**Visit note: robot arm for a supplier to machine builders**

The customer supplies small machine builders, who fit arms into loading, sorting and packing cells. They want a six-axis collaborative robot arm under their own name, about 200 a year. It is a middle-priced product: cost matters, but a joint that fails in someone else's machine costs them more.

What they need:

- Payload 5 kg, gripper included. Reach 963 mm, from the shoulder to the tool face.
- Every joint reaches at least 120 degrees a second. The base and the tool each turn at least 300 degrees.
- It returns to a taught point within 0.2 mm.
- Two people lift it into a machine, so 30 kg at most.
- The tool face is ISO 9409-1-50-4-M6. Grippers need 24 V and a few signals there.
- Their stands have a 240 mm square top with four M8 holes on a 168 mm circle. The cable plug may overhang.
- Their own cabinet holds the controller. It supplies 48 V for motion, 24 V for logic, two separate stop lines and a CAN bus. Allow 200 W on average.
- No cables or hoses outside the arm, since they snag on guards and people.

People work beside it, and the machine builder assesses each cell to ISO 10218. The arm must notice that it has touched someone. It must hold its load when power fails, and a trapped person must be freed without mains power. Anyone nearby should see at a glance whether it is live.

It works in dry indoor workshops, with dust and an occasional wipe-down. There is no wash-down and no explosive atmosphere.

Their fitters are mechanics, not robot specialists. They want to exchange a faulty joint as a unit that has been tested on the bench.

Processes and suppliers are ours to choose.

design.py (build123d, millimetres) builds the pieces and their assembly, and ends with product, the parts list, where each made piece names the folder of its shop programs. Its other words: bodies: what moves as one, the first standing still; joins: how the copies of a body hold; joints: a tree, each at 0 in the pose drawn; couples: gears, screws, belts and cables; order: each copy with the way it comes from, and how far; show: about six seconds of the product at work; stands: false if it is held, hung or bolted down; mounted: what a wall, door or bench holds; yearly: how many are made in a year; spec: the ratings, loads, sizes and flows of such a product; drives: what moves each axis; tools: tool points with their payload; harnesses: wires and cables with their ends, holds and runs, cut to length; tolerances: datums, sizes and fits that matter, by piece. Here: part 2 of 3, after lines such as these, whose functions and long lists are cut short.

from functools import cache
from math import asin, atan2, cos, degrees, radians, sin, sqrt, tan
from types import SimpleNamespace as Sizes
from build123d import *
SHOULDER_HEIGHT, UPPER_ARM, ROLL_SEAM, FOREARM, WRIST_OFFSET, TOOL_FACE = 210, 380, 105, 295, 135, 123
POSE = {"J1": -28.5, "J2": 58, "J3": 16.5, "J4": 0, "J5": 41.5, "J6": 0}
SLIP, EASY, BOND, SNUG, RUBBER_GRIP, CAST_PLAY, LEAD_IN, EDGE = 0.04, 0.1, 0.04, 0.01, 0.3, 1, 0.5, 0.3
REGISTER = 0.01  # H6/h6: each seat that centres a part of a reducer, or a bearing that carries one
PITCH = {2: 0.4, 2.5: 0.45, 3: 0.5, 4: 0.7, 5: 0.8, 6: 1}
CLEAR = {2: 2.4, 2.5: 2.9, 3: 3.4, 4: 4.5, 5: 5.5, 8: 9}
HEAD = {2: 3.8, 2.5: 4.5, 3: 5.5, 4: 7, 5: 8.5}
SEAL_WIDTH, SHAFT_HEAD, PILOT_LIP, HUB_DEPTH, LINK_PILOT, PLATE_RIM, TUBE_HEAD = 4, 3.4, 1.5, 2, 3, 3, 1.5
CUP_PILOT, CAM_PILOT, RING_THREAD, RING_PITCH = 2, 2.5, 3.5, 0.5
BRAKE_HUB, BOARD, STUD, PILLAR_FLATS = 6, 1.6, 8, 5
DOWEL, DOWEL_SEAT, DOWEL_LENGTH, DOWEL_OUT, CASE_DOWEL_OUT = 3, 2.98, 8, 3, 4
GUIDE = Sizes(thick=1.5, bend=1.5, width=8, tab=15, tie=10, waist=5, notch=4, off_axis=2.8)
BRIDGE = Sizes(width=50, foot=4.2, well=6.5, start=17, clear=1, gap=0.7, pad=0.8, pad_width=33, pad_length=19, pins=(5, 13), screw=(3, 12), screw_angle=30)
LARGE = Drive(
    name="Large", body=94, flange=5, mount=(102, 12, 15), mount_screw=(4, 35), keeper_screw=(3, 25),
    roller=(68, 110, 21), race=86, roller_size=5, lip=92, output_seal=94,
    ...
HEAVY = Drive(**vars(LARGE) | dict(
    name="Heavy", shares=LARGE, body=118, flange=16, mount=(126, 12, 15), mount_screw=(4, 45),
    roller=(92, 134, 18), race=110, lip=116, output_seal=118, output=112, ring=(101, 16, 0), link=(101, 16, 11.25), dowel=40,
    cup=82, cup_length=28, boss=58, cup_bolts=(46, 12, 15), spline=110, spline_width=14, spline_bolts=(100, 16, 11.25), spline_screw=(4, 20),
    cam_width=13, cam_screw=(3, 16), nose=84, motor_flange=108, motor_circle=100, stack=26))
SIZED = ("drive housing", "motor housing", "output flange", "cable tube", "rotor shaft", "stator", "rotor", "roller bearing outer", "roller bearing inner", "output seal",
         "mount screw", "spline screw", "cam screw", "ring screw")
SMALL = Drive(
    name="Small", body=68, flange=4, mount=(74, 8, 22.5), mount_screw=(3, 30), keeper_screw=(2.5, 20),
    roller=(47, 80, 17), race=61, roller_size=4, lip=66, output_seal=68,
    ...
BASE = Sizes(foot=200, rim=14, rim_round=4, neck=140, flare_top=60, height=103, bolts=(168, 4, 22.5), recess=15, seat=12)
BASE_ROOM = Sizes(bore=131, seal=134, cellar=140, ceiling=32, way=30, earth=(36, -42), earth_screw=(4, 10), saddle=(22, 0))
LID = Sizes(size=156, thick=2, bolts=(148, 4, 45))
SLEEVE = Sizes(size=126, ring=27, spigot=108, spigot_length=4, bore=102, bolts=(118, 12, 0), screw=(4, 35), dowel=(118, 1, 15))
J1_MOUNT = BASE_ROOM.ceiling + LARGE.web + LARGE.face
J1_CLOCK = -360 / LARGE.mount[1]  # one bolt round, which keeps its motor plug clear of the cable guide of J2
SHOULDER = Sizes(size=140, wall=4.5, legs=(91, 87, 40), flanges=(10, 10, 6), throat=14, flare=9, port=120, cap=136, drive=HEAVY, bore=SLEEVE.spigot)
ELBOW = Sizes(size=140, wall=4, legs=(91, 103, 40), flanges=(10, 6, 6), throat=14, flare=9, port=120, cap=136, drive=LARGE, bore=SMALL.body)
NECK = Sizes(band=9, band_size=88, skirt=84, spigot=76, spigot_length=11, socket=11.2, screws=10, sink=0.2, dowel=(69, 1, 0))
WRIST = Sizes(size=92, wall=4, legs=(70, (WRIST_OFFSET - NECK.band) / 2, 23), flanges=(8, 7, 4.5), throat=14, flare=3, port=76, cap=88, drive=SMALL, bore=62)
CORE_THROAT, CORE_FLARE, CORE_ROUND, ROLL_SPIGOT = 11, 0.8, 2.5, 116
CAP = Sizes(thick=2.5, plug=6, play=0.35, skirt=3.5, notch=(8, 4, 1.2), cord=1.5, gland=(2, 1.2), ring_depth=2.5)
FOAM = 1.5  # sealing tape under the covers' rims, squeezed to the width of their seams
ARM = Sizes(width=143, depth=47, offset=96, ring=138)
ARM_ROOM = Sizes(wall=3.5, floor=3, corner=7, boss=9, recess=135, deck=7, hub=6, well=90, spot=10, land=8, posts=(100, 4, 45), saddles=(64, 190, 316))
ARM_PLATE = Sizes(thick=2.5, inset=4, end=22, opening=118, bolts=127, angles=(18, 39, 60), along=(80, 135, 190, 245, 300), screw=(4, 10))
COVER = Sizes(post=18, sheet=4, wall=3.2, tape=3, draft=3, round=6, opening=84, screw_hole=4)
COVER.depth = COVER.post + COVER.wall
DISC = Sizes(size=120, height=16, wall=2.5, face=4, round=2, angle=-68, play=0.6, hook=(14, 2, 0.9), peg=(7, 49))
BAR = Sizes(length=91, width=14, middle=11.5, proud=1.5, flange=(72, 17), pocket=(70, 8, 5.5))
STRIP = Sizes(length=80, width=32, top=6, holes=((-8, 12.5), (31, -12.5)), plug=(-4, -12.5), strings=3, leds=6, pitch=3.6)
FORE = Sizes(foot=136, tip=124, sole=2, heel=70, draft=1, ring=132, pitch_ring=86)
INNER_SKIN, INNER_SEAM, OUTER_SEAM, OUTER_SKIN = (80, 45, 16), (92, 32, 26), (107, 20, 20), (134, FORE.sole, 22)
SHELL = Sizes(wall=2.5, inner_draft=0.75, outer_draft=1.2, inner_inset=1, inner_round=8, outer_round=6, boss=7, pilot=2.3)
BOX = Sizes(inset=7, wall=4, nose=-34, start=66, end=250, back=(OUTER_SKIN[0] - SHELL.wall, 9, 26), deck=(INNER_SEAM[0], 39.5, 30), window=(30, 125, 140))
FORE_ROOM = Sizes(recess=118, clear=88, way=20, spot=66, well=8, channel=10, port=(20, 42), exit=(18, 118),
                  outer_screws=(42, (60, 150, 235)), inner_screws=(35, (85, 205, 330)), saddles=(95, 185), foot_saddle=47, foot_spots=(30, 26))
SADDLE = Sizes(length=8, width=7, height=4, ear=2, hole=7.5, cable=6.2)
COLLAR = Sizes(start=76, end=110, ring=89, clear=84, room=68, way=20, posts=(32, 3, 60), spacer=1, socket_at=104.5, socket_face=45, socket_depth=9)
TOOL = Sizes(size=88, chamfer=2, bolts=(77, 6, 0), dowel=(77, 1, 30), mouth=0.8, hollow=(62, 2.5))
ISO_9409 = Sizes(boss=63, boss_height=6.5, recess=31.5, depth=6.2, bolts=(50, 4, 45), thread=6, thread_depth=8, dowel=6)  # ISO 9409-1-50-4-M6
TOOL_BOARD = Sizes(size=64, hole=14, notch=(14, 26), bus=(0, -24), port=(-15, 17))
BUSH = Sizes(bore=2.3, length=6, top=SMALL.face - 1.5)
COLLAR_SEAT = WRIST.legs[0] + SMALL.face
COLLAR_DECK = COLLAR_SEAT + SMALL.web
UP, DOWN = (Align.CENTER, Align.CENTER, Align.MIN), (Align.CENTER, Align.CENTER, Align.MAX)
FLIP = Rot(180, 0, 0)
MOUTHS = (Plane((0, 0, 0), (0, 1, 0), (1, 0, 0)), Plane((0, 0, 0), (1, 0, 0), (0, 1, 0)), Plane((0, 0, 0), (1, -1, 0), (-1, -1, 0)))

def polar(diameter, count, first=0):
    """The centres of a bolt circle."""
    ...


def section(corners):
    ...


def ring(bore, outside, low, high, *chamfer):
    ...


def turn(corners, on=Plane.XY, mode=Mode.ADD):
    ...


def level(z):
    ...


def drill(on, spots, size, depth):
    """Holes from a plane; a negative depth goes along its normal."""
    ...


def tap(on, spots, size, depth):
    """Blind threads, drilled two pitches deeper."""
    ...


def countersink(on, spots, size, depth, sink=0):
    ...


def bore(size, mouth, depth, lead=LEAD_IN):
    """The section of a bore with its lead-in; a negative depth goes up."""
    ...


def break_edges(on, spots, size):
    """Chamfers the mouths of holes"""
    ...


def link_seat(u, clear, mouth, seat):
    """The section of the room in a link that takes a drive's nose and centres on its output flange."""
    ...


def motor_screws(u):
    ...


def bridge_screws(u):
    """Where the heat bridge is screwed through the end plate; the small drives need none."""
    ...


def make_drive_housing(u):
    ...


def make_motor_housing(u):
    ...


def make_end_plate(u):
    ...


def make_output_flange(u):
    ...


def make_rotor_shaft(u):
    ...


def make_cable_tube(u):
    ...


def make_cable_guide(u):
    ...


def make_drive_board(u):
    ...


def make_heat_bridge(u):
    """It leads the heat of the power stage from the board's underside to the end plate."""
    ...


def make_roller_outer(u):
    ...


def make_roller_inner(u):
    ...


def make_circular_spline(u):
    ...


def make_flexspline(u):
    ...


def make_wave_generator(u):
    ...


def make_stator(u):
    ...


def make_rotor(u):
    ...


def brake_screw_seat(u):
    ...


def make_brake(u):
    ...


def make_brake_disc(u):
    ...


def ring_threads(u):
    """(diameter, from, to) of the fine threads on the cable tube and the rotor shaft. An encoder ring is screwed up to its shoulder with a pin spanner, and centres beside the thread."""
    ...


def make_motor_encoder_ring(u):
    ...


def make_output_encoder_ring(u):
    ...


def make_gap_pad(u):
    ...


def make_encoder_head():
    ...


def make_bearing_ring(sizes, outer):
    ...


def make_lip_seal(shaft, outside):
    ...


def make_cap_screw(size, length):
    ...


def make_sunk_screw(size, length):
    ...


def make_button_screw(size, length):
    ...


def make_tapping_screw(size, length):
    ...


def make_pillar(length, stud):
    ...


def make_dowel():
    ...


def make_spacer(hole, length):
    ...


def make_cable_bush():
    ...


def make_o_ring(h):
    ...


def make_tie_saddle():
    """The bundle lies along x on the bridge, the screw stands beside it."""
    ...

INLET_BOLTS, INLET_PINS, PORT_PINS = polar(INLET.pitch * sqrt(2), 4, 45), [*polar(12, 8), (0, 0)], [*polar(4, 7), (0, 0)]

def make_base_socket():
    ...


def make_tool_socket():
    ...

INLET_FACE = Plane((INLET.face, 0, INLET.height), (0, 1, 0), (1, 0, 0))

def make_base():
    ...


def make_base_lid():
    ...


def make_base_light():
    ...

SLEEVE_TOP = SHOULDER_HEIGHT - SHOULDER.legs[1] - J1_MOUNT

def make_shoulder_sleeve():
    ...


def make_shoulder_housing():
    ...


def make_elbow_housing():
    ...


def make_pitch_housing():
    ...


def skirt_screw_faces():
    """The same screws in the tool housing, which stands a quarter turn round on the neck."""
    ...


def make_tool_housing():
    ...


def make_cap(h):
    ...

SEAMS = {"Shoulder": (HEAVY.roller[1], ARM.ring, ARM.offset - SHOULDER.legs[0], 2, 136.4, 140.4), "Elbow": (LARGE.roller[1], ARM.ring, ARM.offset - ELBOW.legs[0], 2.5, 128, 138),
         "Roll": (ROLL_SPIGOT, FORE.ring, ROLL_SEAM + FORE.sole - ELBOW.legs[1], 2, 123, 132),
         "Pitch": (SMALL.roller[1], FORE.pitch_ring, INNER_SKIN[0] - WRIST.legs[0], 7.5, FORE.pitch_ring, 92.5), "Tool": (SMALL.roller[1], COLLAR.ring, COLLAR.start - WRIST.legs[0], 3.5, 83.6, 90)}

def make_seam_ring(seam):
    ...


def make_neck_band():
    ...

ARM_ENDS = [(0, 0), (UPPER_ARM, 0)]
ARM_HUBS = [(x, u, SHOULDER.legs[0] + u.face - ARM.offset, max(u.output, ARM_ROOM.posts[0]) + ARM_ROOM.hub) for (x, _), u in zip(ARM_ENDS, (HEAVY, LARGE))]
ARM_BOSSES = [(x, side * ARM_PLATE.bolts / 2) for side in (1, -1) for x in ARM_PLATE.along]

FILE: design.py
ARM_HUB_SCREWS = [(abs(end - x), side * y) for end, _ in ARM_ENDS for side in (1, -1) for angle in ARM_PLATE.angles for x, y in polar(ARM_PLATE.bolts, 1, angle)]
ARM_POSTS = [(end + x, y) for end, _ in ARM_ENDS for x, y in polar(*ARM_ROOM.posts)]
ARM_SADDLE_TAPS = [(x, SADDLE.hole) for x in ARM_ROOM.saddles]
ARM_PEGS = [(end + x, y) for end, _ in ARM_ENDS for x, y in polar(2 * DISC.peg[1], 1, DISC.angle + 90)]


def arm_outline(inset=0):
    with BuildSketch() as stadium, Locations((UPPER_ARM / 2, 0)):
        SlotCenterToCenter(UPPER_ARM, ARM.width - 2 * inset)
    return stadium.sketch


def arm_pocket():
    """The field between the two hubs, with a boss for each screw along the walls"""
    with BuildSketch() as bay:
        Rectangle(UPPER_ARM, ARM.width - 2 * ARM_ROOM.wall, align=(Align.MIN, Align.CENTER))
        with Locations(*ARM_ENDS):
            Circle(ARM.width / 2, mode=Mode.SUBTRACT)
        for x, y in ARM_BOSSES:
            SlotCenterPoint((x, 2 * y), (x, y), ARM_ROOM.boss, mode=Mode.SUBTRACT)
        offset(amount=-ARM_ROOM.corner)
        offset(amount=ARM_ROOM.corner)
    return bay.sketch


def make_upper_arm():
    top = level(ARM.depth)
    with BuildPart() as arm:
        extrude(arm_outline(), ARM.depth)
        chamfer(arm.edges().group_by(Axis.Z)[0], 1)
        extrude(level(ARM_ROOM.floor) * arm_pocket(), ARM.depth, dir=(0, 0, 1), mode=Mode.SUBTRACT)
        for x, u, seat, hub in ARM_HUBS:
            deck = Plane((x, 0, seat + u.web))
            turn(link_seat(u, ARM_ROOM.recess, 0, seat), Plane((x, 0, 0)), Mode.SUBTRACT)
            turn(ring(hub, ARM_ROOM.recess, 0, ARM.depth - ARM_ROOM.deck), Plane((x, 0, 0)), Mode.SUBTRACT)
            drill(deck, *((polar(*u.link), ARM_ROOM.spot) if u is HEAVY else ([(0, 0)], ARM_ROOM.well)), -ARM.depth)
            turn(bore(2 * (u.dowel - ARM_ROOM.land), ARM.depth if u is HEAVY else seat + u.web, ARM.depth, 1), Plane((x, 0, 0)), Mode.SUBTRACT)
            drill(deck, polar(*u.link), CLEAR[u.link_screw[0]], u.web)
            drill(deck.offset(ARM.depth), [(u.dowel, 0)], DOWEL + 0.1, ARM.depth + u.web)
        tap(top, ARM_POSTS, 3, 7)
        tap(top, ARM_BOSSES, ARM_PLATE.screw[0], 9)
        drill(top, ARM_SADDLE_TAPS[::2], CLEAR[3], ARM_ROOM.deck)
        drill(top, ARM_HUB_SCREWS, ARM_PLATE.screw[0], ARM_ROOM.deck)
    return arm.part


def arm_plate_blank():
    with BuildSketch() as blank:
        with Locations((UPPER_ARM / 2, 0)):
            Rectangle(UPPER_ARM - 2 * ARM_PLATE.end, ARM.width - 2 * ARM_PLATE.inset)
        with Locations(*ARM_ENDS):
            Circle(ARM_PLATE.opening / 2, mode=Mode.SUBTRACT)
        fillet(blank.vertices(), 3)
        with Locations(*ARM_BOSSES, *ARM_HUB_SCREWS):
            Circle(CLEAR[ARM_PLATE.screw[0]] / 2, mode=Mode.SUBTRACT)
    return blank.sketch


def make_upper_arm_plate():
    with BuildPart() as plate:
        extrude(arm_plate_blank(), ARM_PLATE.thick)
        drill(level(ARM_PLATE.thick), ARM_SADDLE_TAPS, 3, ARM_PLATE.thick)
    return plate.part


def cover_form(inset):
    with BuildPart() as form:
        extrude(arm_outline(inset), COVER.depth - inset, taper=COVER.draft)
        fillet(form.edges().group_by(Axis.Z)[-1], COVER.round - inset)
    return form.part


def make_upper_arm_cover():
    top = level(COVER.depth)
    with BuildPart() as cover:
        add(cover_form(0))
        add(cover_form(COVER.wall), mode=Mode.SUBTRACT)
        split(bisect_by=level(CAST_PLAY))
        drill(top, ARM_ENDS, COVER.opening, COVER.wall)
        drill(top, ARM_POSTS, COVER.screw_hole, COVER.wall)
        drill(top, ARM_PEGS, DISC.peg[0], COVER.wall)
    return cover.part


def make_arm_gasket():
    with BuildPart() as gasket:
        add(cover_form(0))
        add(cover_form(COVER.tape), mode=Mode.SUBTRACT)
        split(bisect_by=level(FOAM), keep=Keep.BOTTOM)
    return gasket.part


def bar_outline(play=0):
    with BuildSketch() as stadium, Locations((BAR.middle, 0)):
        SlotOverall(BAR.length + play, BAR.width + play)
    return stadium.sketch


def make_light_disc():
    (wide, thick, barb), under, catch, stem = DISC.hook, DISC.height - DISC.face, -COVER.wall, COVER.opening - DISC.play
    crest, tip = COVER.opening + 2 * barb, catch - barb - 4
    hook = [(stem, under), (stem, catch + DISC.play / 2), (crest, catch - barb), (crest, catch - barb - 0.6), (stem - 1, tip), (stem - 2 * thick, tip), (stem - 2 * thick, under)]
    arc = degrees(2 * wide / stem)
    with BuildPart() as disc:
        Cylinder(DISC.size / 2, DISC.height, align=UP)
        fillet(disc.edges().sort_by(Axis.Z)[-1], DISC.round)
        Cylinder(DISC.size / 2 - DISC.wall, under, align=UP, mode=Mode.SUBTRACT)
        extrude(level(under) * bar_outline(DISC.play), DISC.face, mode=Mode.SUBTRACT)
        for angle in range(45, 360, 90):  # snap hooks: on with about 35 N, off over their 45 degree ramps with about 75 N
            revolve(Rot(0, 0, angle - arc / 2) * section(hook), Axis.Z, arc)
        with Locations((0, DISC.peg[1], under)):  # the peg clocks the disc
            Cylinder((DISC.peg[0] - DISC.play) / 2, under + 5, align=DOWN)
        with Locations(level(STRIP.top)), Locations(*STRIP.holes):
            Cylinder(3, under - STRIP.top, align=UP)
        drill(level(STRIP.top), STRIP.holes, 1.7, STRIP.top - under)
    return disc.part


def make_light_bar():
    with BuildPart() as bar:
        extrude(bar_outline(), DISC.height + BAR.proud - STRIP.top)
        with BuildSketch(), Locations((BAR.middle, 0)):
            RectangleRounded(*BAR.flange, 1.5)
        extrude(amount=DISC.height - DISC.face - STRIP.top)
        with BuildSketch(), Locations((BAR.middle, 0)):  # room for the LEDs
            SlotOverall(*BAR.pocket[:2])
        extrude(amount=BAR.pocket[2], mode=Mode.SUBTRACT)
    return bar.part


def make_light_board():
    with BuildPart() as board:
        with BuildSketch(), Locations((BAR.middle, 0)):
            RectangleRounded(STRIP.length, STRIP.width, 4)
        extrude(amount=BOARD)
        drill(level(BOARD), STRIP.holes, 2.4, BOARD)
    return board.part


# ================================================================ forearm
CROWN = FORE.foot / 2 * tan(radians(FORE.draft))  # the casting's draft lifts its faces by this much at the parting
PITCH_AXIS = Plane((0, 0, FOREARM), (0, 0, 1), (0, 1, 0))
FOOT_DECK, PITCH_SEAT = SMALL.face + SMALL.web, WRIST.legs[0] + SMALL.face
# Faces that look outward, x along the forearm and y across it: the box's back, its floor, and the inside of the inner cover.
BOX_BACK, BOX_FLOOR, LINING = (Plane((0, y, 0), (0, 0, 1), (0, 1, 0)) for y in (BOX.back[0], INNER_SEAM[0] + BOX.wall - 1.5, INNER_SKIN[0] + SHELL.wall))
BOX_DEPTH = BOX.back[0] - BOX_FLOOR.origin.Y
BOSS_LENGTH = round(INNER_SEAM[0] - CROWN * (1 - 2 * FORE_ROOM.inner_screws[0] / FORE.foot) - LINING.origin.Y, 1)
FOOT_TAP, BOX_TAPS = (-SADDLE.hole, FORE_ROOM.foot_saddle), [(z, SADDLE.hole) for z in FORE_ROOM.saddles]
OUTER_SCREWS, INNER_SCREWS = ([(z, side * across) for z in along for side in (1, -1)] for across, along in (FORE_ROOM.outer_screws, FORE_ROOM.inner_screws))


def forearm_outline(inset=0, taper=0):
    """All that lies within the forearm's tapered sides, round foot and round tip."""
    foot, tip = FORE.foot / 2 - inset, FORE.tip / 2 - inset
    lean = asin((foot - tip) / FOREARM)
    low, high = foot / cos(lean), (tip * cos(lean), FOREARM + tip * sin(lean))
    with BuildPart() as prism:
        with BuildSketch(Plane.XZ):
            with BuildLine():
                Polyline((-high[0], high[1]), (-low, 0), (low, 0), high)
                ThreePointArc(high, (0, FOREARM + tip), (-high[0], high[1]))
            make_face()
        extrude(amount=-OUTER_SKIN[0] - 2, taper=taper)
        revolve(Rot(0, 0, 180) * section([(0, 0), (2 * low, 0), (2 * high[0], high[1]), (0, high[1])]), Axis.Z, 180)
    return prism.part


def within(layer, grow=0, crown=0, draft=0):
    """All that lies on the wrist's side of one layer of the L. The layer is moved outward by grow, and at the parting by crown more; draft tips its foot about the heel."""
    (y, z, radius), far, slope = layer, 2 * FOREARM, tan(radians(draft))
    reach = FORE.foot - 10
    stations = [(x, grow + crown * (1 - 2 * abs(x) / FORE.foot)) for x in ((-reach, 0, reach) if crown else (-reach,))]
    with BuildPart() as side:
        for x, more in stations:
            with BuildSketch(Plane.YZ.offset(x)) as corner:
                Polygon(*[(at, z - more + (at - FORE.heel) * slope) for at in (-far, y + more)], (y + more, far), (-far, far), align=None)
                fillet(corner.vertices().group_by(Axis.X)[-1].sort_by(Axis.Y)[0], radius + more)
        if crown:
            loft(ruled=True)
        else:
            extrude(amount=2 * reach)
    return side.part


def heel_block(heel=FORE.heel, sole=FORE.sole):
    with BuildPart() as block:
        with BuildSketch(level(sole)):
            Polygon((FORE.foot, -FORE.foot), (FORE.foot, heel - CROWN), (0, heel + CROWN), (-FORE.foot, heel - CROWN), (-FORE.foot, -FORE.foot), align=None)
        extrude(amount=INNER_SEAM[1] - sole)
    return block.part


def box_form(wall=0, stock=0):
    """The box and the foot's deck as cast, or with wall the room inside; stock is left on the back."""
    end = BOX.end - wall
    with BuildPart() as box:
        add(within((BOX.back[0] + stock, *BOX.back[1:]), -wall, 0 if wall else CROWN))
        add(within(BOX.deck, wall, 0 if wall else -CROWN), mode=Mode.SUBTRACT)
        add(forearm_outline(BOX.inset + wall), mode=Mode.INTERSECT)
        with BuildSketch(Plane.XZ):
            Polygon((-FORE.foot, 0), (FORE.foot, 0), (FORE.foot, end - CROWN), (0, end + CROWN), (-FORE.foot, end - CROWN), align=None)
        extrude(amount=FOREARM, both=True, mode=Mode.INTERSECT)
        with BuildSketch():
            Polygon((-FORE.foot, FOREARM), (-FORE.foot, BOX.nose + CROWN), (0, BOX.nose - CROWN), (FORE.foot, BOX.nose + CROWN), (FORE.foot, FOREARM), align=None)
        extrude(amount=FOREARM, mode=Mode.INTERSECT)
    return box.part


def box_window():
    wide, long, along = BOX.window
    with BuildSketch() as window, Locations((along, 0)):
        SlotOverall(long, wide)
    return window.sketch


def box_room():
    with BuildPart() as room:
        add(box_form(BOX.wall))
        split(bisect_by=Plane.XZ.offset(-BOX.start), keep=Keep.BOTTOM)
        sides = room.faces().sort_by(Axis.X)
        fillet(sides[0].edges() + sides[-1].edges(), CORE_ROUND)
    return room.part


def forearm_blank(stock=2):
    """The casting's outside: the band that shows between the covers, the foot, and the box."""
    with BuildPart() as blank:
        add(within(OUTER_SEAM, crown=CROWN))
        add(heel_block())
        add(within(INNER_SEAM, crown=-CROWN), mode=Mode.SUBTRACT)
        add(forearm_outline(), mode=Mode.INTERSECT)
        add(box_form(stock=stock))  # the pattern's wax fillets round the box's root are not drawn
    return blank.part


def foot_channel():
    """It leads the harness from the roll axis to its saddle."""
    with BuildSketch() as channel:
        SlotCenterPoint((0, FORE_ROOM.foot_saddle / 2), (0, FORE_ROOM.foot_saddle), FORE_ROOM.channel)
    return channel.sketch


FOOT_SPOTS, DECK_RISE = [(0, 0), (0, FORE_ROOM.foot_saddle)], BOX.deck[1] + 2 - FOOT_DECK
PORT_DEPTH = BOX.back[0] - FORE_ROOM.foot_saddle


def make_forearm():
    (port, port_height), (way_out, way_out_at) = FORE_ROOM.port, FORE_ROOM.exit
    with BuildPart() as forearm:
        add(forearm_blank())
        split(bisect_by=BOX_BACK, keep=Keep.BOTTOM)
        add(box_room(), mode=Mode.SUBTRACT)
        extrude(BOX_BACK * box_window(), -BOX_DEPTH, mode=Mode.SUBTRACT)
        turn(link_seat(SMALL, FORE_ROOM.recess, 0, SMALL.face), mode=Mode.SUBTRACT)
        turn(link_seat(SMALL, FORE_ROOM.clear, INNER_SKIN[0], PITCH_SEAT), PITCH_AXIS, Mode.SUBTRACT)
        extrude(level(FOOT_DECK) * foot_channel(), DECK_RISE, mode=Mode.SUBTRACT)
        for spot, size in zip(FOOT_SPOTS, FORE_ROOM.foot_spots):
            drill(level(FOOT_DECK), [spot], size, -DECK_RISE)
        drill(level(FOOT_DECK), polar(*SMALL.link), FORE_ROOM.well, -DECK_RISE)
        drill(PITCH_AXIS.offset(PITCH_SEAT + SMALL.web), [(0, 0)], FORE_ROOM.spot, -10)
        for deck in (level(FOOT_DECK), PITCH_AXIS.offset(PITCH_SEAT + SMALL.web)):
            turn(bore(FORE_ROOM.way, 0, SMALL.web, 1), deck, Mode.SUBTRACT)
            drill(deck, polar(*SMALL.link), CLEAR[SMALL.link_screw[0]], SMALL.web)
            drill(deck, [(SMALL.dowel, 0)], DOWEL + 0.1, SMALL.web)
        drill(BOX_BACK, [(port_height, 0)], port, PORT_DEPTH)
        drill(level(BOX.end + 2), [(0, way_out_at)], way_out, BOX.wall + 4)
        drill(level(FOOT_DECK), [FOOT_TAP], 3, SMALL.web + LINK_PILOT)
        drill(BOX_BACK, INNER_SCREWS, FORE_ROOM.well, BOX_DEPTH)
        drill(BOX_FLOOR, INNER_SCREWS, CLEAR[3], BOX.wall)
        drill(BOX_FLOOR, BOX_TAPS, 3, BOX.wall + 1)
        drill(BOX_BACK, OUTER_SCREWS, 3, BOX.wall + 1)
    return forearm.part


INNER_FORM = (INNER_SKIN, INNER_SEAM, -1, SHELL.inner_inset, SHELL.inner_round, SHELL.inner_draft)
OUTER_FORM = (OUTER_SKIN, OUTER_SEAM, 1, 0, SHELL.outer_round, SHELL.outer_draft)


def cover_body(outer, wall=0):
    """A cover's solid form, or with wall its hollow: one side of a layer, within the outline, rounded along their common edge."""
    layer, seam, away, inset, radius, draft = OUTER_FORM if outer else INNER_FORM
    side = within(layer, -away * wall, draft=draft * outer)
    with BuildPart() as body:  # its sides have the forming tool's draft
        add(forearm_outline(inset + wall - away * seam[0] * tan(radians(draft)), away * draft))
        add(side, mode=Mode.INTERSECT if outer else Mode.SUBTRACT)
        if outer:
            split(bisect_by=Plane.XZ.offset(10 - FORE.heel), keep=Keep.BOTTOM)
        skin = side.shells()[0]
        fillet([e for e in body.edges() if all(skin.distance_to(e @ t) < 1e-3 for t in (0.1, 0.5, 0.9)) and not (e.geom_type == GeomType.LINE and abs((e % 0).X) > 0.99)], radius - wall)
    return body.part


@cache
def cover_shell(outer):
    with BuildPart() as shell:
        add(cover_body(outer))
        add(cover_body(outer, SHELL.wall), mode=Mode.SUBTRACT)
    return shell.part


def casting_side(outer, gap):
    """All that lies on the casting's side of a cover's seam, and a gap beyond it."""
    with BuildPart() as side:
        if outer:
            add(within(OUTER_SEAM, gap, CROWN))
            add(heel_block(FORE.heel + gap, -FORE.heel))
        else:
            Box(3 * FORE.foot / 2, 3 * FOREARM, 3 * FOREARM)
            add(within(INNER_SEAM, -gap, -CROWN), mode=Mode.SUBTRACT)
    return side.part


def make_forearm_inner_cover():
    with BuildPart() as cover:
        add(cover_shell(False))
        add(casting_side(False, CAST_PLAY), mode=Mode.SUBTRACT)
        drill(PITCH_AXIS.offset(INNER_SKIN[0]), [(0, 0)], FORE_ROOM.clear, -SHELL.wall)
    return cover.part


def make_forearm_outer_cover():
    with BuildPart() as cover:
        add(cover_shell(True))
        add(casting_side(True, CAST_PLAY), mode=Mode.SUBTRACT)
        drill(BOX_BACK, OUTER_SCREWS, CLEAR[3], -SHELL.wall)
    return cover.part


def make_cover_gasket(outer):
    """Foam tape on a cover's rim."""
    with BuildPart() as gasket:
        add(cover_shell(outer))
        add(casting_side(outer, CAST_PLAY), mode=Mode.INTERSECT)
        add(casting_side(outer, CAST_PLAY - FOAM), mode=Mode.SUBTRACT)
    return gasket.part


def cover_boss_section():
    return ring(SHELL.pilot, SHELL.boss, 0, BOSS_LENGTH)


def make_cover_boss():
    with BuildPart() as boss:  # cemented into the inner cover
        turn(cover_boss_section())
    return boss.part


# ================================================================ tool end
SOCKET_FACE = Plane((0, COLLAR.socket_face, COLLAR.socket_at), (1, 0, 0), (0, 1, 0))


def collar_section():
    step = COLLAR_SEAT - LINK_PILOT
    return [(COLLAR.room, COLLAR.end, LEAD_IN), (WRIST.size, COLLAR.end, 1.5), (WRIST.size, COLLAR.start, LEAD_IN), (COLLAR.clear, COLLAR.start, LEAD_IN), (COLLAR.clear, step),
            (SMALL.output, step, LEAD_IN), (SMALL.output, COLLAR_SEAT), (COLLAR.way, COLLAR_SEAT, EDGE), (COLLAR.way, COLLAR_DECK, 1), (COLLAR.room, COLLAR_DECK)]


def make_tool_collar():
    deck, top = level(COLLAR_DECK), level(COLLAR.end)
    with BuildPart() as collar:
        turn(collar_section())
        countersink(deck, polar(*SMALL.link), SMALL.link_screw[0], SMALL.web)
        drill(deck, [(SMALL.dowel, 0)], DOWEL + 0.1, SMALL.web)
        drill(deck, polar(*COLLAR.posts), 2.5, SMALL.web)
        tap(top, polar(*TOOL.bolts), 3, 7)
        drill(top, polar(*TOOL.dowel), DOWEL_SEAT, DOWEL_LENGTH - DOWEL_OUT)
        drill(SOCKET_FACE, [(0, 0)], 10.2, -2)  # M8 x 0.5 panel socket; it takes an angled plug, which clears the forearm
        drill(SOCKET_FACE, [(0, 0)], 8, COLLAR.socket_depth)
        drill(SOCKET_FACE, [(0, 0)], 7.5, COLLAR.socket_depth + 4)
    return collar.part


def make_tool_board():
    wide, start = TOOL_BOARD.notch
    with BuildPart() as board:
        with BuildSketch():
            Circle(TOOL_BOARD.size / 2)
            Circle(TOOL_BOARD.hole / 2, mode=Mode.SUBTRACT)
            with Locations((0, start)):
                RectangleRounded(wide, wide, 2, align=(Align.CENTER, Align.MIN), mode=Mode.SUBTRACT)
        extrude(amount=BOARD)
        drill(level(BOARD), polar(*COLLAR.posts), 2.7, BOARD)
    return board.part


TOOL_RIM, TOOL_BOSS = TOOL_FACE - ISO_9409.boss_height, ISO_9409.boss - 0.02


def tool_flange_section():
    floor, pilot, boss = TOOL_FACE - ISO_9409.depth, COLLAR.end - PILOT_LIP, TOOL_BOSS
    hollow, deep = TOOL.hollow  # room for the tool board's plug
    return [(0, floor), (ISO_9409.recess, floor), (ISO_9409.recess, TOOL_FACE, TOOL.mouth), (boss, TOOL_FACE, 1), (boss, TOOL_RIM), (TOOL.size, TOOL_RIM, TOOL.chamfer),
            (TOOL.size, COLLAR.end, EDGE), (COLLAR.room - SLIP, COLLAR.end), (COLLAR.room - SLIP, pilot, EDGE), (hollow, pilot, EDGE), (hollow, pilot + deep), (0, pilot + deep)]


def make_tool_flange():
    with BuildPart() as flange:
        turn(tool_flange_section())
        tap(level(TOOL_FACE), polar(*ISO_9409.bolts), ISO_9409.thread, ISO_9409.thread_depth)
        drill(level(TOOL_FACE), polar(ISO_9409.bolts[0], 1), ISO_9409.dowel, ISO_9409.depth)
        drill(level(TOOL_RIM), polar(*TOOL.bolts), CLEAR[3], TOOL_RIM - COLLAR.end)
        drill(level(TOOL_RIM), polar(*TOOL.bolts), HEAD[3] + 0.5, 3.5)
        break_edges(level(TOOL_FACE), polar(*ISO_9409.bolts), ISO_9409.thread)
        break_edges(level(TOOL_FACE), polar(ISO_9409.bolts[0], 1), ISO_9409.dowel)
        break_edges(level(TOOL_RIM), polar(*TOOL.bolts), HEAD[3] + 0.5)
        drill(level(COLLAR.end), polar(*TOOL.dowel), DOWEL + 0.1, -DOWEL_OUT - 0.5)
    return flange.part


# ================================================================ where the links stand
def frame(place, x, z, at=(0, 0, 0)):
    return place * Plane(at, x, z).location


X, Y, Z = Vector(1, 0, 0), Vector(0, 1, 0), Vector(0, 0, 1)
AT_BASE = Rot(0, 0, -POSE["J1"])
AT_SLEEVE = Pos(0, 0, J1_MOUNT)
SHOULDER_HUB = Pos(0, 0, SHOULDER_HEIGHT)
ARM_HUB = SHOULDER_HUB * Rot(0, POSE["J2"], 0)
ELBOW_HUB = ARM_HUB * Pos(0, 0, UPPER_ARM) * Rot(0, -90 - POSE["J3"], 0)
AT_FOREARM = ELBOW_HUB * Pos(0, 0, ROLL_SEAM) * Rot(0, 0, POSE["J4"])
PITCH_HUB = AT_FOREARM * Pos(0, 0, FOREARM) * Rot(0, 90 - POSE["J5"], 0)
TOOL_HUB = PITCH_HUB * Pos(0, 0, WRIST_OFFSET)
AT_TOOL = frame(TOOL_HUB, Z, -X) * Rot(0, 0, POSE["J6"])
AT_ARM = frame(ARM_HUB, Z, -Y, -Y * ARM.offset)
AT_COVER = AT_ARM * Pos(0, 0, ARM.depth)
AT_DISCS = [AT_COVER * Pos(x, 0, COVER.depth) * Rot(0, 0, DISC.angle) for x, _ in ARM_ENDS]
AT_SHOULDER, AT_ELBOW = frame(SHOULDER_HUB, -Y, X), frame(ELBOW_HUB, -Y, -X)
AT_PITCH, AT_HAND = frame(PITCH_HUB, Y, X), frame(TOOL_HUB, -X, -Y)
AT_BACK, AT_FLOOR, AT_LINING = (AT_FOREARM * face.location for face in (BOX_BACK, BOX_FLOOR, LINING))
LARGE_PORTS = [at * MOUTHS[2].offset(SHOULDER.legs[2]).location for at in (AT_SHOULDER, AT_ELBOW)]
SMALL_PORTS = [at * MOUTHS[2].offset(WRIST.legs[2]).location for at in (AT_PITCH, AT_HAND)]
SADDLES = [AT_BASE * Pos(*BASE_ROOM.saddle, BASE_ROOM.ceiling) * FLIP, *[AT_COVER * Pos(x, 0, ARM_PLATE.thick) for x in ARM_ROOM.saddles],
           AT_FOREARM * Pos(0, FORE_ROOM.foot_saddle, FOOT_DECK) * Rot(0, 0, 90), *[AT_FLOOR * Pos(z, 0) for z in FORE_ROOM.saddles]]

# A joint: its cartridge, where the case and the output stand, the links that carry them, and its ratings.
J1 = Sizes(name="J1", drive=LARGE, case=frame(AT_SLEEVE * Rot(0, 0, J1_CLOCK), Y, -Z), out=frame(AT_BASE, X, -Z, Z * J1_MOUNT),
           carrier="shoulder", driven="base", sense=-1, gear="25-100", ratio=100, rated=67, peak=157, speed=150, range=(-180, 180))
J2 = Sizes(name="J2", drive=HEAVY, case=frame(SHOULDER_HUB, Z, -Y, -Y * SHOULDER.legs[0]), out=frame(ARM_HUB, Z, -Y, -Y * SHOULDER.legs[0]),
           carrier="shoulder", driven="upper arm", sense=-1, gear="32-120", ratio=120, rated=137, peak=217, speed=150, range=(-180, 180))
J3 = Sizes(name="J3", drive=LARGE, case=frame(ELBOW_HUB, -Z, -Y, -Y * ELBOW.legs[0]), out=J2.out * Pos(UPPER_ARM, 0, 0),
           carrier="elbow", driven="upper arm", sense=1, gear="25-100", ratio=100, rated=67, peak=157, speed=150, range=(-225, 68))
J4 = Sizes(name="J4", drive=SMALL, case=frame(ELBOW_HUB, Y, Z, Z * ROLL_SEAM), out=AT_FOREARM,
           carrier="elbow", driven="forearm", sense=1, gear="17-100", ratio=100, rated=24, peak=54, speed=180, range=(-180, 180))
J5 = Sizes(name="J5", drive=SMALL, case=frame(PITCH_HUB, Z, Y, Y * WRIST.legs[0]), out=AT_FOREARM * PITCH_AXIS.offset(WRIST.legs[0]).location,
           carrier="wrist", driven="forearm", sense=-1, gear="17-100", ratio=100, rated=24, peak=54, speed=180, range=(-180, 180))
J6 = Sizes(name="J6", drive=SMALL, case=frame(TOOL_HUB, -Z, -X, -X * WRIST.legs[0]), out=AT_TOOL * Pos(0, 0, WRIST.legs[0]),
           carrier="wrist", driven="flange", sense=1, gear="17-100", ratio=100, rated=24, peak=54, speed=180, range=(-270, 270))
JOINTS = [J1, J2, J3, J4, J5, J6]
LINKS = ["base", "shoulder", "upper arm", "elbow", "forearm", "wrist", "flange"]


def spread(spots, z, turned=Location()):
    return [Pos(x, y, z) * turned for x, y in spots]


def cartridge(u):
    """Each piece of a cartridge: the part of the joint that it turns with, and its places there."""
    here, rear, pillars = [Location()], [Pos(0, 0, u.back - (u.shares or u).back)], polar(*u.pillars)
    posts, free = pillars[1:3], [pillars[0], pillars[3]]
    bearings = [Pos(0, 0, u.wall), Pos(0, 0, u.plate_back + 1)]
    case = {"drive housing": here, "motor housing": here, "end plate": rear, "roller bearing outer": here, "stator": here, "brake": rear, "motor bearing outer": bearings,
            "input seal": [Pos(0, 0, u.seal_back)], "output seal": [Pos(0, 0, u.race_top - 0.1) * FLIP], "case dowel": spread(polar(*u.case_dowel), -CASE_DOWEL_OUT),
            "drive board": [Pos(0, 0, u.board_under) * FLIP], "encoder head": [Rot(0, 0, angle) * Pos(r, 0, u.board_under) for r, angle in u.heads],
            "pillar": spread(pillars, u.plate_back, FLIP), "guide post": spread(posts, u.board_top, FLIP), "cable guide": [Pos(0, 0, u.board_top - u.post) * FLIP],
            "board screw": spread(free, u.board_top, FLIP), "guide screw": spread(posts, u.board_top - u.post - GUIDE.thick, FLIP),
            "mount screw": spread(polar(*u.mount), u.race_top), "keeper screw": spread(polar(*u.keepers), u.race_top), "motor screw": spread(motor_screws(u), u.waist[2], FLIP),
            "spline screw": spread(polar(*u.spline_bolts), u.spline_top), "brake screw": spread(polar(*u.brake_bolts), brake_screw_seat(u), FLIP)}
    if bridge_screws(u):
        case |= {"heat bridge": rear, "gap pad": rear, "bridge screw": spread(bridge_screws(u), u.plate_back - BRIDGE.foot, FLIP)}
    rotor = {"rotor shaft": here, "rotor": here, "brake disc": rear, "motor encoder ring": rear, "motor bearing inner": bearings,
             "tube seal": [Pos(0, 0, u.spline_back + CAM_PILOT)], "cam screw": spread(polar(*u.cam_bolts), u.cam_top)}
    out = {"roller bearing inner": here, "output flange": here, "cable tube": here, "output encoder ring": rear,
           "ring screw": spread(polar(*u.ring), u.face - u.ring_screw[0] - 0.2), "cup screw": spread(polar(*u.cup_bolts), u.cup_top - u.boss_thick, FLIP),
           "dowel": [Pos(u.dowel, 0, u.face + DOWEL_OUT - DOWEL_LENGTH)]}
    return {role: (side, places) for side, roles in (("case", case), ("rotor", rotor), ("out", out)) for role, places in roles.items()}


CARTRIDGE = {u.name: cartridge(u) for u in (HEAVY, LARGE, SMALL)}


def size_of(u, role):
    """The size whose piece a cartridge takes for this role."""
    return u.shares if u.shares and role not in SIZED else u


def users(u, role):
    return [j for j in JOINTS if size_of(j.drive, role) is u]


def fitted(u, role, piece):
    """The copies of a piece in the cartridges that take it."""
    return [(j.out if side == "out" else j.case) * place * piece for j in users(u, role) for side, places in [CARTRIDGE[j.drive.name][role]] for place in places]


def geared(gear, side, piece):
    return [getattr(j, side) * piece for j in JOINTS if j.gear == gear]


def placed(frames, places, piece):
    return [at * place * piece for at in frames for place in places]


def link_screws(joints, piece):
    return [j.out * place * piece for j in joints for place in spread(polar(*j.drive.link), j.drive.face + j.drive.web)]


if __name__ == "__main__":
    assembly = Compound(children=[
        AT_BASE * make_base(),  # Base-1
        AT_BASE * make_base_light(),  # Base light-1
        AT_BASE * Pos(0, 0, LID.thick + 0.5) * FLIP * make_base_lid(),  # Base lid-1
        *placed([AT_BASE], spread(polar(*LID.bolts), 0.5, FLIP), make_sunk_screw(3, 8)),  # Lid screw
        AT_BASE * INLET_FACE.location * make_base_socket(),  # Base socket-1
        *placed([AT_BASE * INLET_FACE.location], spread(INLET_BOLTS, 2.5), make_cap_screw(2.5, 8)),  # Socket screw

        AT_BASE * Pos(*BASE_ROOM.earth, BASE_ROOM.ceiling - 0.8) * FLIP * make_cap_screw(*BASE_ROOM.earth_screw),  # Earth screw-1
        Pos(0, 0, BASE.height) * FLIP * make_lip_seal(SLEEVE.size, BASE_ROOM.seal),  # Base seal-1
        AT_SLEEVE * make_shoulder_sleeve(),  # Shoulder sleeve-1
        *placed([AT_SLEEVE], spread(polar(*SLEEVE.bolts), SLEEVE_TOP - SLEEVE.ring, FLIP), make_cap_screw(*SLEEVE.screw)),  # Sleeve screw
        *placed([AT_SLEEVE], spread(polar(*SLEEVE.dowel), SLEEVE_TOP + DOWEL_OUT - DOWEL_LENGTH), make_dowel()),  # Sleeve dowel
        AT_SHOULDER * make_shoulder_housing(),  # Shoulder housing-1
        AT_ARM * make_upper_arm(),  # Upper arm-1
        AT_COVER * make_upper_arm_plate(),  # Upper arm plate-1
        *placed([AT_COVER], spread(ARM_BOSSES + ARM_HUB_SCREWS, ARM_PLATE.thick), make_cap_screw(*ARM_PLATE.screw)),  # Plate screw
        AT_COVER * make_upper_arm_cover(),  # Upper arm cover-1
        AT_COVER * make_arm_gasket(),  # Arm gasket-1
        *placed([AT_COVER], spread(ARM_POSTS, 0), make_pillar(COVER.post, 6)),  # Cover post
        *placed([AT_COVER], spread(ARM_POSTS, COVER.depth), make_cap_screw(3, 8)),  # Cover screw
        *placed(AT_DISCS, [Location()], make_light_disc()),  # Light disc
        *placed(AT_DISCS, [Pos(0, 0, STRIP.top)], make_light_bar()),  # Light bar
        *placed(AT_DISCS, [Pos(0, 0, STRIP.top - BOARD)], make_light_board()),  # Light board
        *placed(AT_DISCS, spread(STRIP.holes, STRIP.top - BOARD, FLIP), make_tapping_screw(2.2, 6.5)),  # Light screw
        AT_ELBOW * make_elbow_housing(),  # Elbow housing-1
        AT_FOREARM * make_forearm(),  # Forearm-1
        AT_FOREARM * make_forearm_inner_cover(),  # Forearm inner cover-1
        *placed([AT_LINING], spread(INNER_SCREWS, 0), make_cover_boss()),  # Cover boss
        AT_FOREARM * make_cover_gasket(outer=False),  # Inner gasket-1
        AT_FOREARM * make_forearm_outer_cover(),  # Forearm outer cover-1
        AT_FOREARM * make_cover_gasket(outer=True),  # Outer gasket-1
        *placed([AT_FLOOR], spread(INNER_SCREWS, 0), make_tapping_screw(2.9, 9.5)),  # Inner cover screw
        *placed([AT_BACK], spread(OUTER_SCREWS, SHELL.wall), make_button_screw(3, 8)),  # Outer cover screw
        AT_PITCH * make_pitch_housing(),  # Pitch housing-1
        AT_HAND * make_tool_housing(),  # Tool housing-1
        *placed([AT_HAND * face.location for face in skirt_screw_faces()], [Pos(0, 0, -NECK.sink)], make_sunk_screw(3, 10)),  # Neck screw
        *placed([PITCH_HUB], spread(polar(*NECK.dowel), WRIST.legs[1] + NECK.spigot_length + DOWEL_OUT - DOWEL_LENGTH), make_dowel()),  # Neck dowel
        PITCH_HUB * Pos(0, 0, WRIST.legs[1]) * make_neck_band(),  # Neck band-1
        J6.out * Pos(0, 0, BUSH.top) * make_cable_bush(),  # Cable bush-1
        AT_TOOL * make_tool_collar(),  # Tool collar-1
        AT_TOOL * make_tool_flange(),  # Tool flange-1
        *placed([AT_TOOL], spread(polar(*TOOL.bolts), TOOL_RIM - 3.5), make_cap_screw(3, 8)),  # Flange screw
        *placed([AT_TOOL], spread(polar(*TOOL.dowel), COLLAR.end + DOWEL_OUT - DOWEL_LENGTH), make_dowel()),  # Flange dowel
        AT_TOOL * SOCKET_FACE.location * make_tool_socket(),  # Tool socket-1
        AT_TOOL * Pos(0, 0, COLLAR_DECK + COLLAR.spacer) * make_tool_board(),  # Tool board-1
        *placed([AT_TOOL], spread(polar(*COLLAR.posts), COLLAR_DECK), make_spacer(2.7, COLLAR.spacer)),  # Tool board spacer
        *placed([AT_TOOL], spread(polar(*COLLAR.posts), COLLAR_DECK + COLLAR.spacer + BOARD), make_cap_screw(2.5, 6)),  # Tool board screw
        *placed(LARGE_PORTS, [Location()], make_cap(SHOULDER)),  # Large cap
        *placed(SMALL_PORTS, [Location()], make_cap(WRIST)),  # Small cap
        *placed(LARGE_PORTS, [Pos(0, 0, -CAP.ring_depth)], make_o_ring(SHOULDER)),  # Large O-ring
        *placed(SMALL_PORTS, [Pos(0, 0, -CAP.ring_depth)], make_o_ring(WRIST)),  # Small O-ring
        J2.case * make_seam_ring("Shoulder"),  # Shoulder seam ring-1
        J3.case * make_seam_ring("Elbow"),  # Elbow seam ring-1
        ELBOW_HUB * Pos(0, 0, ELBOW.legs[1]) * make_seam_ring("Roll"),  # Roll seam ring-1
        J5.case * make_seam_ring("Pitch"),  # Pitch seam ring-1
        J6.case * make_seam_ring("Tool"),  # Tool seam ring-1
        *placed(SADDLES, [Location()], make_tie_saddle()),  # Tie saddle
        *placed(SADDLES, [Pos(0, SADDLE.hole, SADDLE.ear)], make_cap_screw(3, 8)),  # Saddle screw
        *link_screws([J1, J2, J3], make_cap_screw(*LARGE.link_screw)),  # Link screw
        *link_screws([J4, J5], make_cap_screw(*SMALL.link_screw)),  # Forearm screw
        *link_screws([J6], make_sunk_screw(*SMALL.link_screw)),  # Collar screw
        *geared("25-100", "case", make_circular_spline(LARGE)),  # Circular spline 25 i100
        *geared("25-100", "out", make_flexspline(LARGE)),  # Flexspline 25 i100
        *geared("25-100", "case", make_wave_generator(LARGE)),  # Wave generator 25 i100
        *geared("32-120", "case", make_circular_spline(HEAVY)),  # Circular spline 32 i120
        *geared("32-120", "out", make_flexspline(HEAVY)),  # Flexspline 32 i120
        *geared("32-120", "case", make_wave_generator(HEAVY)),  # Wave generator 32 i120
        *geared("17-100", "case", make_circular_spline(SMALL)),  # Circular spline 17 i100
        *geared("17-100", "out", make_flexspline(SMALL)),  # Flexspline 17 i100
        *geared("17-100", "case", make_wave_generator(SMALL)),  # Wave generator 17 i100
        *fitted(HEAVY, "drive housing", make_drive_housing(HEAVY)),  # Heavy drive housing
        *fitted(HEAVY, "motor housing", make_motor_housing(HEAVY)),  # Heavy motor housing
        *fitted(HEAVY, "output flange", make_output_flange(HEAVY)),  # Heavy output flange
        *fitted(HEAVY, "cable tube", make_cable_tube(HEAVY)),  # Heavy cable tube
        *fitted(HEAVY, "rotor shaft", make_rotor_shaft(HEAVY)),  # Heavy rotor shaft
        *fitted(HEAVY, "stator", make_stator(HEAVY)),  # Heavy stator
        *fitted(HEAVY, "rotor", make_rotor(HEAVY)),  # Heavy rotor
        *fitted(HEAVY, "roller bearing outer", make_roller_outer(HEAVY)),  # Heavy roller bearing outer
        *fitted(HEAVY, "roller bearing inner", make_roller_inner(HEAVY)),  # Heavy roller bearing inner
        *fitted(HEAVY, "output seal", make_lip_seal(HEAVY.race, HEAVY.output_seal)),  # Heavy output seal
        *fitted(HEAVY, "mount screw", make_cap_screw(*HEAVY.mount_screw)),  # Heavy mount screw
        *fitted(HEAVY, "spline screw", make_cap_screw(*HEAVY.spline_screw)),  # Heavy spline screw
        *fitted(HEAVY, "cam screw", make_cap_screw(*HEAVY.cam_screw)),  # Heavy cam screw
        *fitted(HEAVY, "ring screw", make_cap_screw(*HEAVY.ring_screw)),  # Heavy ring screw
        *fitted(LARGE, "drive housing", make_drive_housing(LARGE)),  # Large drive housing
        *fitted(LARGE, "motor housing", make_motor_housing(LARGE)),  # Large motor housing
        *fitted(LARGE, "end plate", make_end_plate(LARGE)),  # Large end plate
        *fitted(LARGE, "output flange", make_output_flange(LARGE)),  # Large output flange
        *fitted(LARGE, "rotor shaft", make_rotor_shaft(LARGE)),  # Large rotor shaft
        *fitted(LARGE, "cable tube", make_cable_tube(LARGE)),  # Large cable tube
        *fitted(LARGE, "cable guide", make_cable_guide(LARGE)),  # Large cable guide
        *fitted(LARGE, "drive board", make_drive_board(LARGE)),  # Large drive board
        *fitted(LARGE, "heat bridge", make_heat_bridge(LARGE)),  # Large heat bridge
        *fitted(LARGE, "gap pad", make_gap_pad(LARGE)),  # Large gap pad
        *fitted(LARGE, "bridge screw", make_cap_screw(*BRIDGE.screw)),  # Large bridge screw
        *fitted(LARGE, "roller bearing outer", make_roller_outer(LARGE)),  # Large roller bearing outer
        *fitted(LARGE, "roller bearing inner", make_roller_inner(LARGE)),  # Large roller bearing inner
        *fitted(LARGE, "stator", make_stator(LARGE)),  # Large stator
        *fitted(LARGE, "rotor", make_rotor(LARGE)),  # Large rotor
        *fitted(LARGE, "brake", make_brake(LARGE)),  # Large brake
        *fitted(LARGE, "brake disc", make_brake_disc(LARGE)),  # Large brake disc
        *fitted(LARGE, "motor encoder ring", make_motor_encoder_ring(LARGE)),  # Large motor encoder ring
        *fitted(LARGE, "output encoder ring", make_output_encoder_ring(LARGE)),  # Large output encoder ring
        *fitted(LARGE, "encoder head", make_encoder_head()),  # Large encoder head
        *fitted(LARGE, "motor bearing outer", make_bearing_ring(LARGE.bearing, outer=True)),  # Large motor bearing outer
        *fitted(LARGE, "motor bearing inner", make_bearing_ring(LARGE.bearing, outer=False)),  # Large motor bearing inner
        *fitted(LARGE, "tube seal", make_lip_seal(LARGE.tube, LARGE.cam_bore)),  # Large tube seal
        *fitted(LARGE, "input seal", make_lip_seal(*LARGE.seal)),  # Large input seal
        *fitted(LARGE, "output seal", make_lip_seal(LARGE.race, LARGE.output_seal)),  # Large output seal
        *fitted(LARGE, "pillar", make_pillar(LARGE.plate_back - LARGE.board_under, STUD)),  # Large pillar
        *fitted(LARGE, "guide post", make_pillar(LARGE.post, 6)),  # Large guide post
        *fitted(LARGE, "dowel", make_dowel()),  # Large dowel
        *fitted(LARGE, "case dowel", make_dowel()),  # Large case dowel
        *fitted(LARGE, "guide screw", make_cap_screw(*LARGE.guide_screw)),  # Large guide screw
        *fitted(LARGE, "board screw", make_cap_screw(3, 6)),  # Large board screw
        *fitted(LARGE, "mount screw", make_cap_screw(*LARGE.mount_screw)),  # Large mount screw
        *fitted(LARGE, "keeper screw", make_cap_screw(*LARGE.keeper_screw)),  # Large keeper screw
        *fitted(LARGE, "motor screw", make_cap_screw(*LARGE.motor_screw)),  # Large motor screw
        *fitted(LARGE, "spline screw", make_cap_screw(*LARGE.spline_screw)),  # Large spline screw
        *fitted(LARGE, "cam screw", make_cap_screw(*LARGE.cam_screw)),  # Large cam screw
        *fitted(LARGE, "ring screw", make_cap_screw(*LARGE.ring_screw)),  # Large ring screw
        *fitted(LARGE, "cup screw", make_cap_screw(*LARGE.cup_screw)),  # Large cup screw
        *fitted(LARGE, "brake screw", make_cap_screw(*LARGE.brake_screw)),  # Large brake screw
        *fitted(SMALL, "drive housing", make_drive_housing(SMALL)),  # Small drive housing
        *fitted(SMALL, "motor housing", make_motor_housing(SMALL)),  # Small motor housing
        *fitted(SMALL, "end plate", make_end_plate(SMALL)),  # Small end plate
        *fitted(SMALL, "output flange", make_output_flange(SMALL)),  # Small output flange
        *fitted(SMALL, "rotor shaft", make_rotor_shaft(SMALL)),  # Small rotor shaft
        *fitted(SMALL, "cable tube", make_cable_tube(SMALL)),  # Small cable tube
        *fitted(SMALL, "cable guide", make_cable_guide(SMALL)),  # Small cable guide
        *fitted(SMALL, "drive board", make_drive_board(SMALL)),  # Small drive board
        *fitted(SMALL, "roller bearing outer", make_roller_outer(SMALL)),  # Small roller bearing outer
        *fitted(SMALL, "roller bearing inner", make_roller_inner(SMALL)),  # Small roller bearing inner
        *fitted(SMALL, "stator", make_stator(SMALL)),  # Small stator
        *fitted(SMALL, "rotor", make_rotor(SMALL)),  # Small rotor
        *fitted(SMALL, "brake", make_brake(SMALL)),  # Small brake
        *fitted(SMALL, "brake disc", make_brake_disc(SMALL)),  # Small brake disc
        *fitted(SMALL, "motor encoder ring", make_motor_encoder_ring(SMALL)),  # Small motor encoder ring
        *fitted(SMALL, "output encoder ring", make_output_encoder_ring(SMALL)),  # Small output encoder ring
        *fitted(SMALL, "encoder head", make_encoder_head()),  # Small encoder head
        *fitted(SMALL, "motor bearing outer", make_bearing_ring(SMALL.bearing, outer=True)),  # Small motor bearing outer
        *fitted(SMALL, "motor bearing inner", make_bearing_ring(SMALL.bearing, outer=False)),  # Small motor bearing inner
        *fitted(SMALL, "tube seal", make_lip_seal(SMALL.tube, SMALL.cam_bore)),  # Small tube seal
        *fitted(SMALL, "input seal", make_lip_seal(*SMALL.seal)),  # Small input seal
        *fitted(SMALL, "output seal", make_lip_seal(SMALL.race, SMALL.output_seal)),  # Small output seal
        *fitted(SMALL, "pillar", make_pillar(SMALL.plate_back - SMALL.board_under, STUD)),  # Small pillar
        *fitted(SMALL, "guide post", make_spacer(3.2, SMALL.post)),  # Small guide post
        *fitted(SMALL, "dowel", make_dowel()),  # Small dowel
        *fitted(SMALL, "case dowel", make_dowel()),  # Small case dowel
        *fitted(SMALL, "guide screw", make_cap_screw(*SMALL.guide_screw)),  # Small guide screw
        *fitted(SMALL, "board screw", make_cap_screw(3, 6)),  # Small board screw
        *fitted(SMALL, "mount screw", make_cap_screw(*SMALL.mount_screw)),  # Small mount screw
        *fitted(SMALL, "keeper screw", make_cap_screw(*SMALL.keeper_screw)),  # Small keeper screw
        *fitted(SMALL, "motor screw", make_cap_screw(*SMALL.motor_screw)),  # Small motor screw
        *fitted(SMALL, "spline screw", make_cap_screw(*SMALL.spline_screw)),  # Small spline screw
        *fitted(SMALL, "cam screw", make_cap_screw(*SMALL.cam_screw)),  # Small cam screw
        *fitted(SMALL, "ring screw", make_cap_screw(*SMALL.ring_screw)),  # Small ring screw
        *fitted(SMALL, "cup screw", make_cap_screw(*SMALL.cup_screw)),  # Small cup screw
        *fitted(SMALL, "brake screw", make_cap_screw(*SMALL.brake_screw)),  # Small brake screw
    ])


# ================================================================ pieces
# SATIN is satin anodising on the billet pieces, but silver paint on the castings
SILVER, SATIN, BLACK, DARK = "aluminium", "#cbc5c2 aluminium", "#262422 plastic", "#45423f anodised aluminium"


def made(name, material, finish):
    return {name: {"folder": name.lower().replace(" ", "_"), "material": material, "finish": finish}}


def bought(what, material, finish, grams, **more):
    return {"bought": what, "material": material, "finish": finish, "grams": grams, **more}


def cap_screw(size, length):
    # Class 12.9, set with medium thread locker, which also seals the holes that are tapped through
    return {"bought": f"ISO4762 M{size}x{length}"}


def thread(size, start, end, spot=(0, 0), male=False, pitch=None):
    return {"male": male, "d": size, "pitch": pitch or PITCH[size], "from": [*spot, start], "to": [*spot, end]}


def pillar(length, stud):
    return bought(f"hexagon standoff M3 x {length:g}, male-female", "aluminium 6061-T6", SILVER, round(length / 17, 1),
                  threads=[thread(3, 0, -stud, male=True), thread(3, length, max(length - 6.5, 1.5))])


def lip_seal(shaft, outside, rubber="NBR"):
    return bought(f"radial lip seal {shaft} x {outside} x {SEAL_WIDTH}", f"rubber {rubber}", "black rubber", round(outside / 16))


DOWEL_PIN = {"bought": f"ISO2338 {DOWEL}x{DOWEL_LENGTH}"}


def sized_pieces(u, motor, grams):
    roller = "crossed roller bearing with mounting holes {} x {} x {}".format(*u.roller)
    steel, size = "bearing steel 100Cr6", u.ring_screw[0]
    catalogue = {
        "stator": bought(motor, "electrical steel M270-35A", "copper", grams["motor"][0]),
        "rotor": bought(motor, "steel C45", "blackened steel", grams["motor"][1]),
        "roller bearing outer": bought(roller, steel, "steel", grams["roller"][0]),
        "roller bearing inner": bought(roller, steel, "steel", grams["roller"][1], threads=[thread(size, u.inner_top, u.inner_top - 2 * size, spot) for spot in polar(*u.ring)]),
        "output seal": lip_seal(u.race, u.output_seal), **{f"{use} screw": cap_screw(*getattr(u, f"{use}_screw")) for use in ("mount", "spline", "cam", "ring")}}
    return {**made(f"{u.name} drive housing", "aluminium 6061-T6", SILVER), **made(f"{u.name} motor housing", "aluminium 6061-T6", SILVER),
            **made(f"{u.name} output flange", "aluminium 7075-T6", SILVER), **made(f"{u.name} rotor shaft", "alloy steel 42CrMo4", "steel"),
            **made(f"{u.name} cable tube", "alloy steel 42CrMo4", "steel"), **{f"{u.name} {role}": piece for role, piece in catalogue.items()}}


def shared_pieces(u, brake, bearing, grams):
    catalogue = {
        "brake": bought(brake, "steel C45", "zinc steel", grams["brake"][0]),
        "brake disc": bought(brake, "steel C45", "blackened steel", grams["brake"][1]),
        **{f"motor bearing {side}": bought(bearing, "bearing steel 100Cr6", "steel", g) for side, g in zip(("outer", "inner"), grams["bearing"])},
        **{f"{side} encoder ring": bought(f"magnetic nonius encoder ring {2 * r + 5:g} mm on a threaded hub", "stainless steel 430", "blackened steel", g,
                                          threads=[thread(size, start, end - RING_PITCH, pitch=RING_PITCH)])
           for (side, (size, start, end)), r, g in zip(ring_threads(u).items(), u.tracks, grams["rings"])},
        "encoder head": bought("absolute magnetic encoder read head, 19 bit, SPI, 3.3 V", "PBT-GF30", "black plastic", 0.3),
        "input seal": lip_seal(*u.seal, "FKM"), "tube seal": lip_seal(u.tube, u.cam_bore),
        "pillar": pillar(u.plate_back - u.board_under, STUD),
        "guide post": bought(f"aluminium spacer 3.2 x 6 x {u.post}", "aluminium 6061-T6", SILVER, 0.2) if u is SMALL else pillar(u.post, 6),
        "dowel": DOWEL_PIN, "case dowel": DOWEL_PIN, "board screw": cap_screw(3, 6),
        **{f"{use} screw": cap_screw(*getattr(u, f"{use}_screw")) for use in ("keeper", "motor", "cup", "brake", "guide")}}
    return {**made(f"{u.name} end plate", "aluminium 6061-T6", SILVER), **made(f"{u.name} cable guide", "stainless steel 304", "stainless steel"),
            **made(f"{u.name} drive board", "FR4", "green plastic"), **{f"{u.name} {role}": piece for role, piece in catalogue.items()}}


REDUCER_PARTS = ("Circular spline", "Flexspline", "Wave generator")


def reducer_pieces(gear, grams):
    return {f"{part} {gear.replace('-', ' i')}": bought(f"strain wave reducer, cup component set {gear}, large bore", "alloy steel 42CrMo4", "steel", g) for part, g in zip(REDUCER_PARTS, grams)}


PIECES = {
    **made("Base", "aluminium 6061-T6", SATIN), **made("Base lid", "aluminium 5052-H32", SILVER), **made("Shoulder sleeve", "aluminium 6061-T6", DARK),
    **made("Shoulder housing", "aluminium A356", SATIN), **made("Elbow housing", "aluminium A356", SATIN),
    **made("Pitch housing", "aluminium A356", SATIN), **made("Tool housing", "aluminium A356", SATIN),
    **made("Upper arm", "aluminium 6061-T6", SATIN), **made("Upper arm plate", "aluminium 5052-H32", SILVER), **made("Upper arm cover", "ABS", BLACK),
    **made("Light disc", "PA12", BLACK), **made("Light bar", "acrylic", "#fff4dc plastic"), **made("Light board", "FR4", "white plastic"),
    **made("Forearm", "aluminium A356", SATIN), **made("Forearm inner cover", "ABS", "#cbc5c2 metallic paint"), **made("Forearm outer cover", "ABS", BLACK), **made("Cover boss", "ABS", BLACK),
    **{f"{side} gasket": bought(f"self-adhesive EPDM foam sealing tape {width} x {FOAM}, {length} mm", "foam", "black rubber", 0.6)
       for side, width, length in (("Arm", COVER.tape, 1200), ("Inner", SHELL.wall, 1070), ("Outer", SHELL.wall, 950))},
    **made("Neck band", "rubber NBR", "black rubber"), **made("Tool collar", "aluminium 6061-T6", SATIN), **made("Tool flange", "aluminium 7075-T6", DARK),
    **made("Tool board", "FR4", "green plastic"), **made("Large cap", "acetal (POM)", BLACK), **made("Small cap", "acetal (POM)", BLACK),
    **{name: piece for seam in SEAMS for name, piece in made(f"{seam} seam ring", "rubber NBR", "black rubber").items()},
    **made("Large heat bridge", "aluminium 6061-T6", SILVER), "Large bridge screw": cap_screw(*BRIDGE.screw), "Base seal": lip_seal(SLEEVE.size, BASE_ROOM.seal),
    "Large gap pad": bought("self-adhesive insulating thermal gap pad 33 x 19 x 1, 5 W/m K", "silicone", "grey rubber", 1.7),
    "Base socket": bought("M23 flange socket, 8 pins of 8 A and earth, solder cups", "brass C360", "nickel", 60),
    "Base light": bought("white LED strip in a silicone sleeve 10 x 4, 24 V 1.4 W, 450 mm, with 300 mm PTFE leads", "silicone", "#fff4dc plastic", 20),
    "Tool socket": bought("M8 panel socket, 8 pins, with leads", "brass C360", "nickel", 6, threads=[thread(8, 0, 1 - COLLAR.socket_depth, male=True, pitch=0.5)]),
    "Tie saddle": bought("cable tie saddle for an M3 screw", "PA6", "white plastic", 0.3),
    "Cable bush": bought("slit strain relief bush 11.8 x 2.3 x 6", "silicone", "black rubber", 0.7),
    "Tool board spacer": bought("nylon spacer 2.7 x 6 x 1", "PA6", "white plastic", 0.03),
    "Large O-ring": {"bought": f"ORING {SHOULDER.port - 2 * CAP.cord:g}x{CAP.cord}"}, "Small O-ring": {"bought": f"ORING {WRIST.port - 2 * CAP.cord:g}x{CAP.cord}"},
    "Cover post": pillar(COVER.post, 6), "Flange dowel": DOWEL_PIN, "Sleeve dowel": DOWEL_PIN, "Neck dowel": DOWEL_PIN, "Plate screw": cap_screw(*ARM_PLATE.screw),
    "Lid screw": {"bought": "ISO10642 M3x8"}, "Neck screw": {"bought": "ISO10642 M3x10"}, "Collar screw": {"bought": "ISO10642 M{}x{}".format(*SMALL.link_screw)},
    "Light screw": {"bought": "TAPPING 2.2x6.5"}, "Inner cover screw": {"bought": "TAPPING 2.9x9.5"}, "Outer cover screw": {"bought": "ISO7380 M3x8"},
    "Socket screw": cap_screw(2.5, 8), "Earth screw": cap_screw(*BASE_ROOM.earth_screw), "Sleeve screw": cap_screw(*SLEEVE.screw), "Cover screw": cap_screw(3, 8),
    "Flange screw": {**cap_screw(3, 8), "finish": "blackened steel"}, "Tool board screw": cap_screw(2.5, 6), "Saddle screw": cap_screw(3, 8),
    "Link screw": cap_screw(*LARGE.link_screw), "Forearm screw": cap_screw(*SMALL.link_screw),
    **reducer_pieces("32-120", (430, 140, 360)), **reducer_pieces("25-100", (190, 85, 125)), **reducer_pieces("17-100", (62, 33, 48)),
    **sized_pieces(HEAVY, "frameless brushless motor 76 x 34, 48 V, 2.2 N m, 0.125 N m/A, 3000 rpm, with winding thermistor", dict(motor=(560, 200), roller=(550, 330))),
    **sized_pieces(LARGE, "frameless brushless motor 76 x 27, 48 V, 1.6 N m, 0.11 N m/A, 3000 rpm", dict(motor=(430, 150), roller=(490, 290))),
    **sized_pieces(SMALL, "frameless brushless motor 50 x 21, 48 V, 0.49 N m, 0.11 N m/A, 3000 rpm", dict(motor=(142, 54), roller=(220, 130))),
    **shared_pieces(LARGE, "spring-applied brake 76 x 13, 24 V 7 W, 1.8 N m", "ball bearing 6806-2RS, 30 x 42 x 7", dict(brake=(300, 33), bearing=(17, 8), rings=(10, 24))),
    **shared_pieces(SMALL, "spring-applied brake 48 x 11, 24 V 5 W, 0.4 N m", "ball bearing 6704-2RS, 20 x 27 x 4", dict(brake=(95, 12), bearing=(4, 2), rings=(7, 16)))}


# ================================================================ tolerances
# A size that is drawn REGISTER off its nominal lies in the middle of its band: JS6 or js6 on it is the nominal's H6 or h6.
def held(size, z, band, centre=0):
    return {"at": [centre + size / 2, 0, z], "size": band}


def cartridge_tolerances(u):
    """The cam is rigid on its shaft, so these seats alone centre it and the cup in the rigid ring."""
    bearing, stator, nose, hub = u.bearing[1] + BOND / 2, u.stator + BOND, u.spline_back - u.floor / 2, u.cup_top - CUP_PILOT / 2
    roles = {
        "drive housing": [held(u.spline + REGISTER, u.spline_back + u.spline_width / 2, "JS6"), held(u.nose, nose, "H6"), held(u.lip - REGISTER, u.flange + PILOT_LIP / 2, "js6")],
        "motor housing": [held(u.nose - REGISTER, nose, "js6"), held(bearing, u.wall + u.bearing[2] / 2, "H6"), held(stator, u.stack_top - u.stack / 2, "H6")],
        "end plate": [held(stator - REGISTER, u.back + PILOT_LIP / 2, "js6"), held(bearing, u.rear_top - u.bearing[2] / 2, "H6")],
        "output flange": [held(u.roller[0] - REGISTER, hub, "js6"), held(u.boss + REGISTER, hub, "JS6")]}
    return {f"{u.name} {role}": {"features": seats} for role, seats in roles.items() if size_of(u, role) is u}


TOOL_SEATS = TOOL_FACE - ISO_9409.depth / 2
TOLERANCES = {
    **cartridge_tolerances(HEAVY), **cartridge_tolerances(LARGE), **cartridge_tolerances(SMALL),
    # ISO 9409-1: recess and pin hole H7, and the boss within h8. All three are masked for anodising.
    "Tool flange": {"features": [held(ISO_9409.recess, TOOL_SEATS, "H7"), held(ISO_9409.dowel, TOOL_SEATS, "H7", ISO_9409.bolts[0] / 2), held(TOOL_BOSS, TOOL_SEATS, "js7")]}}
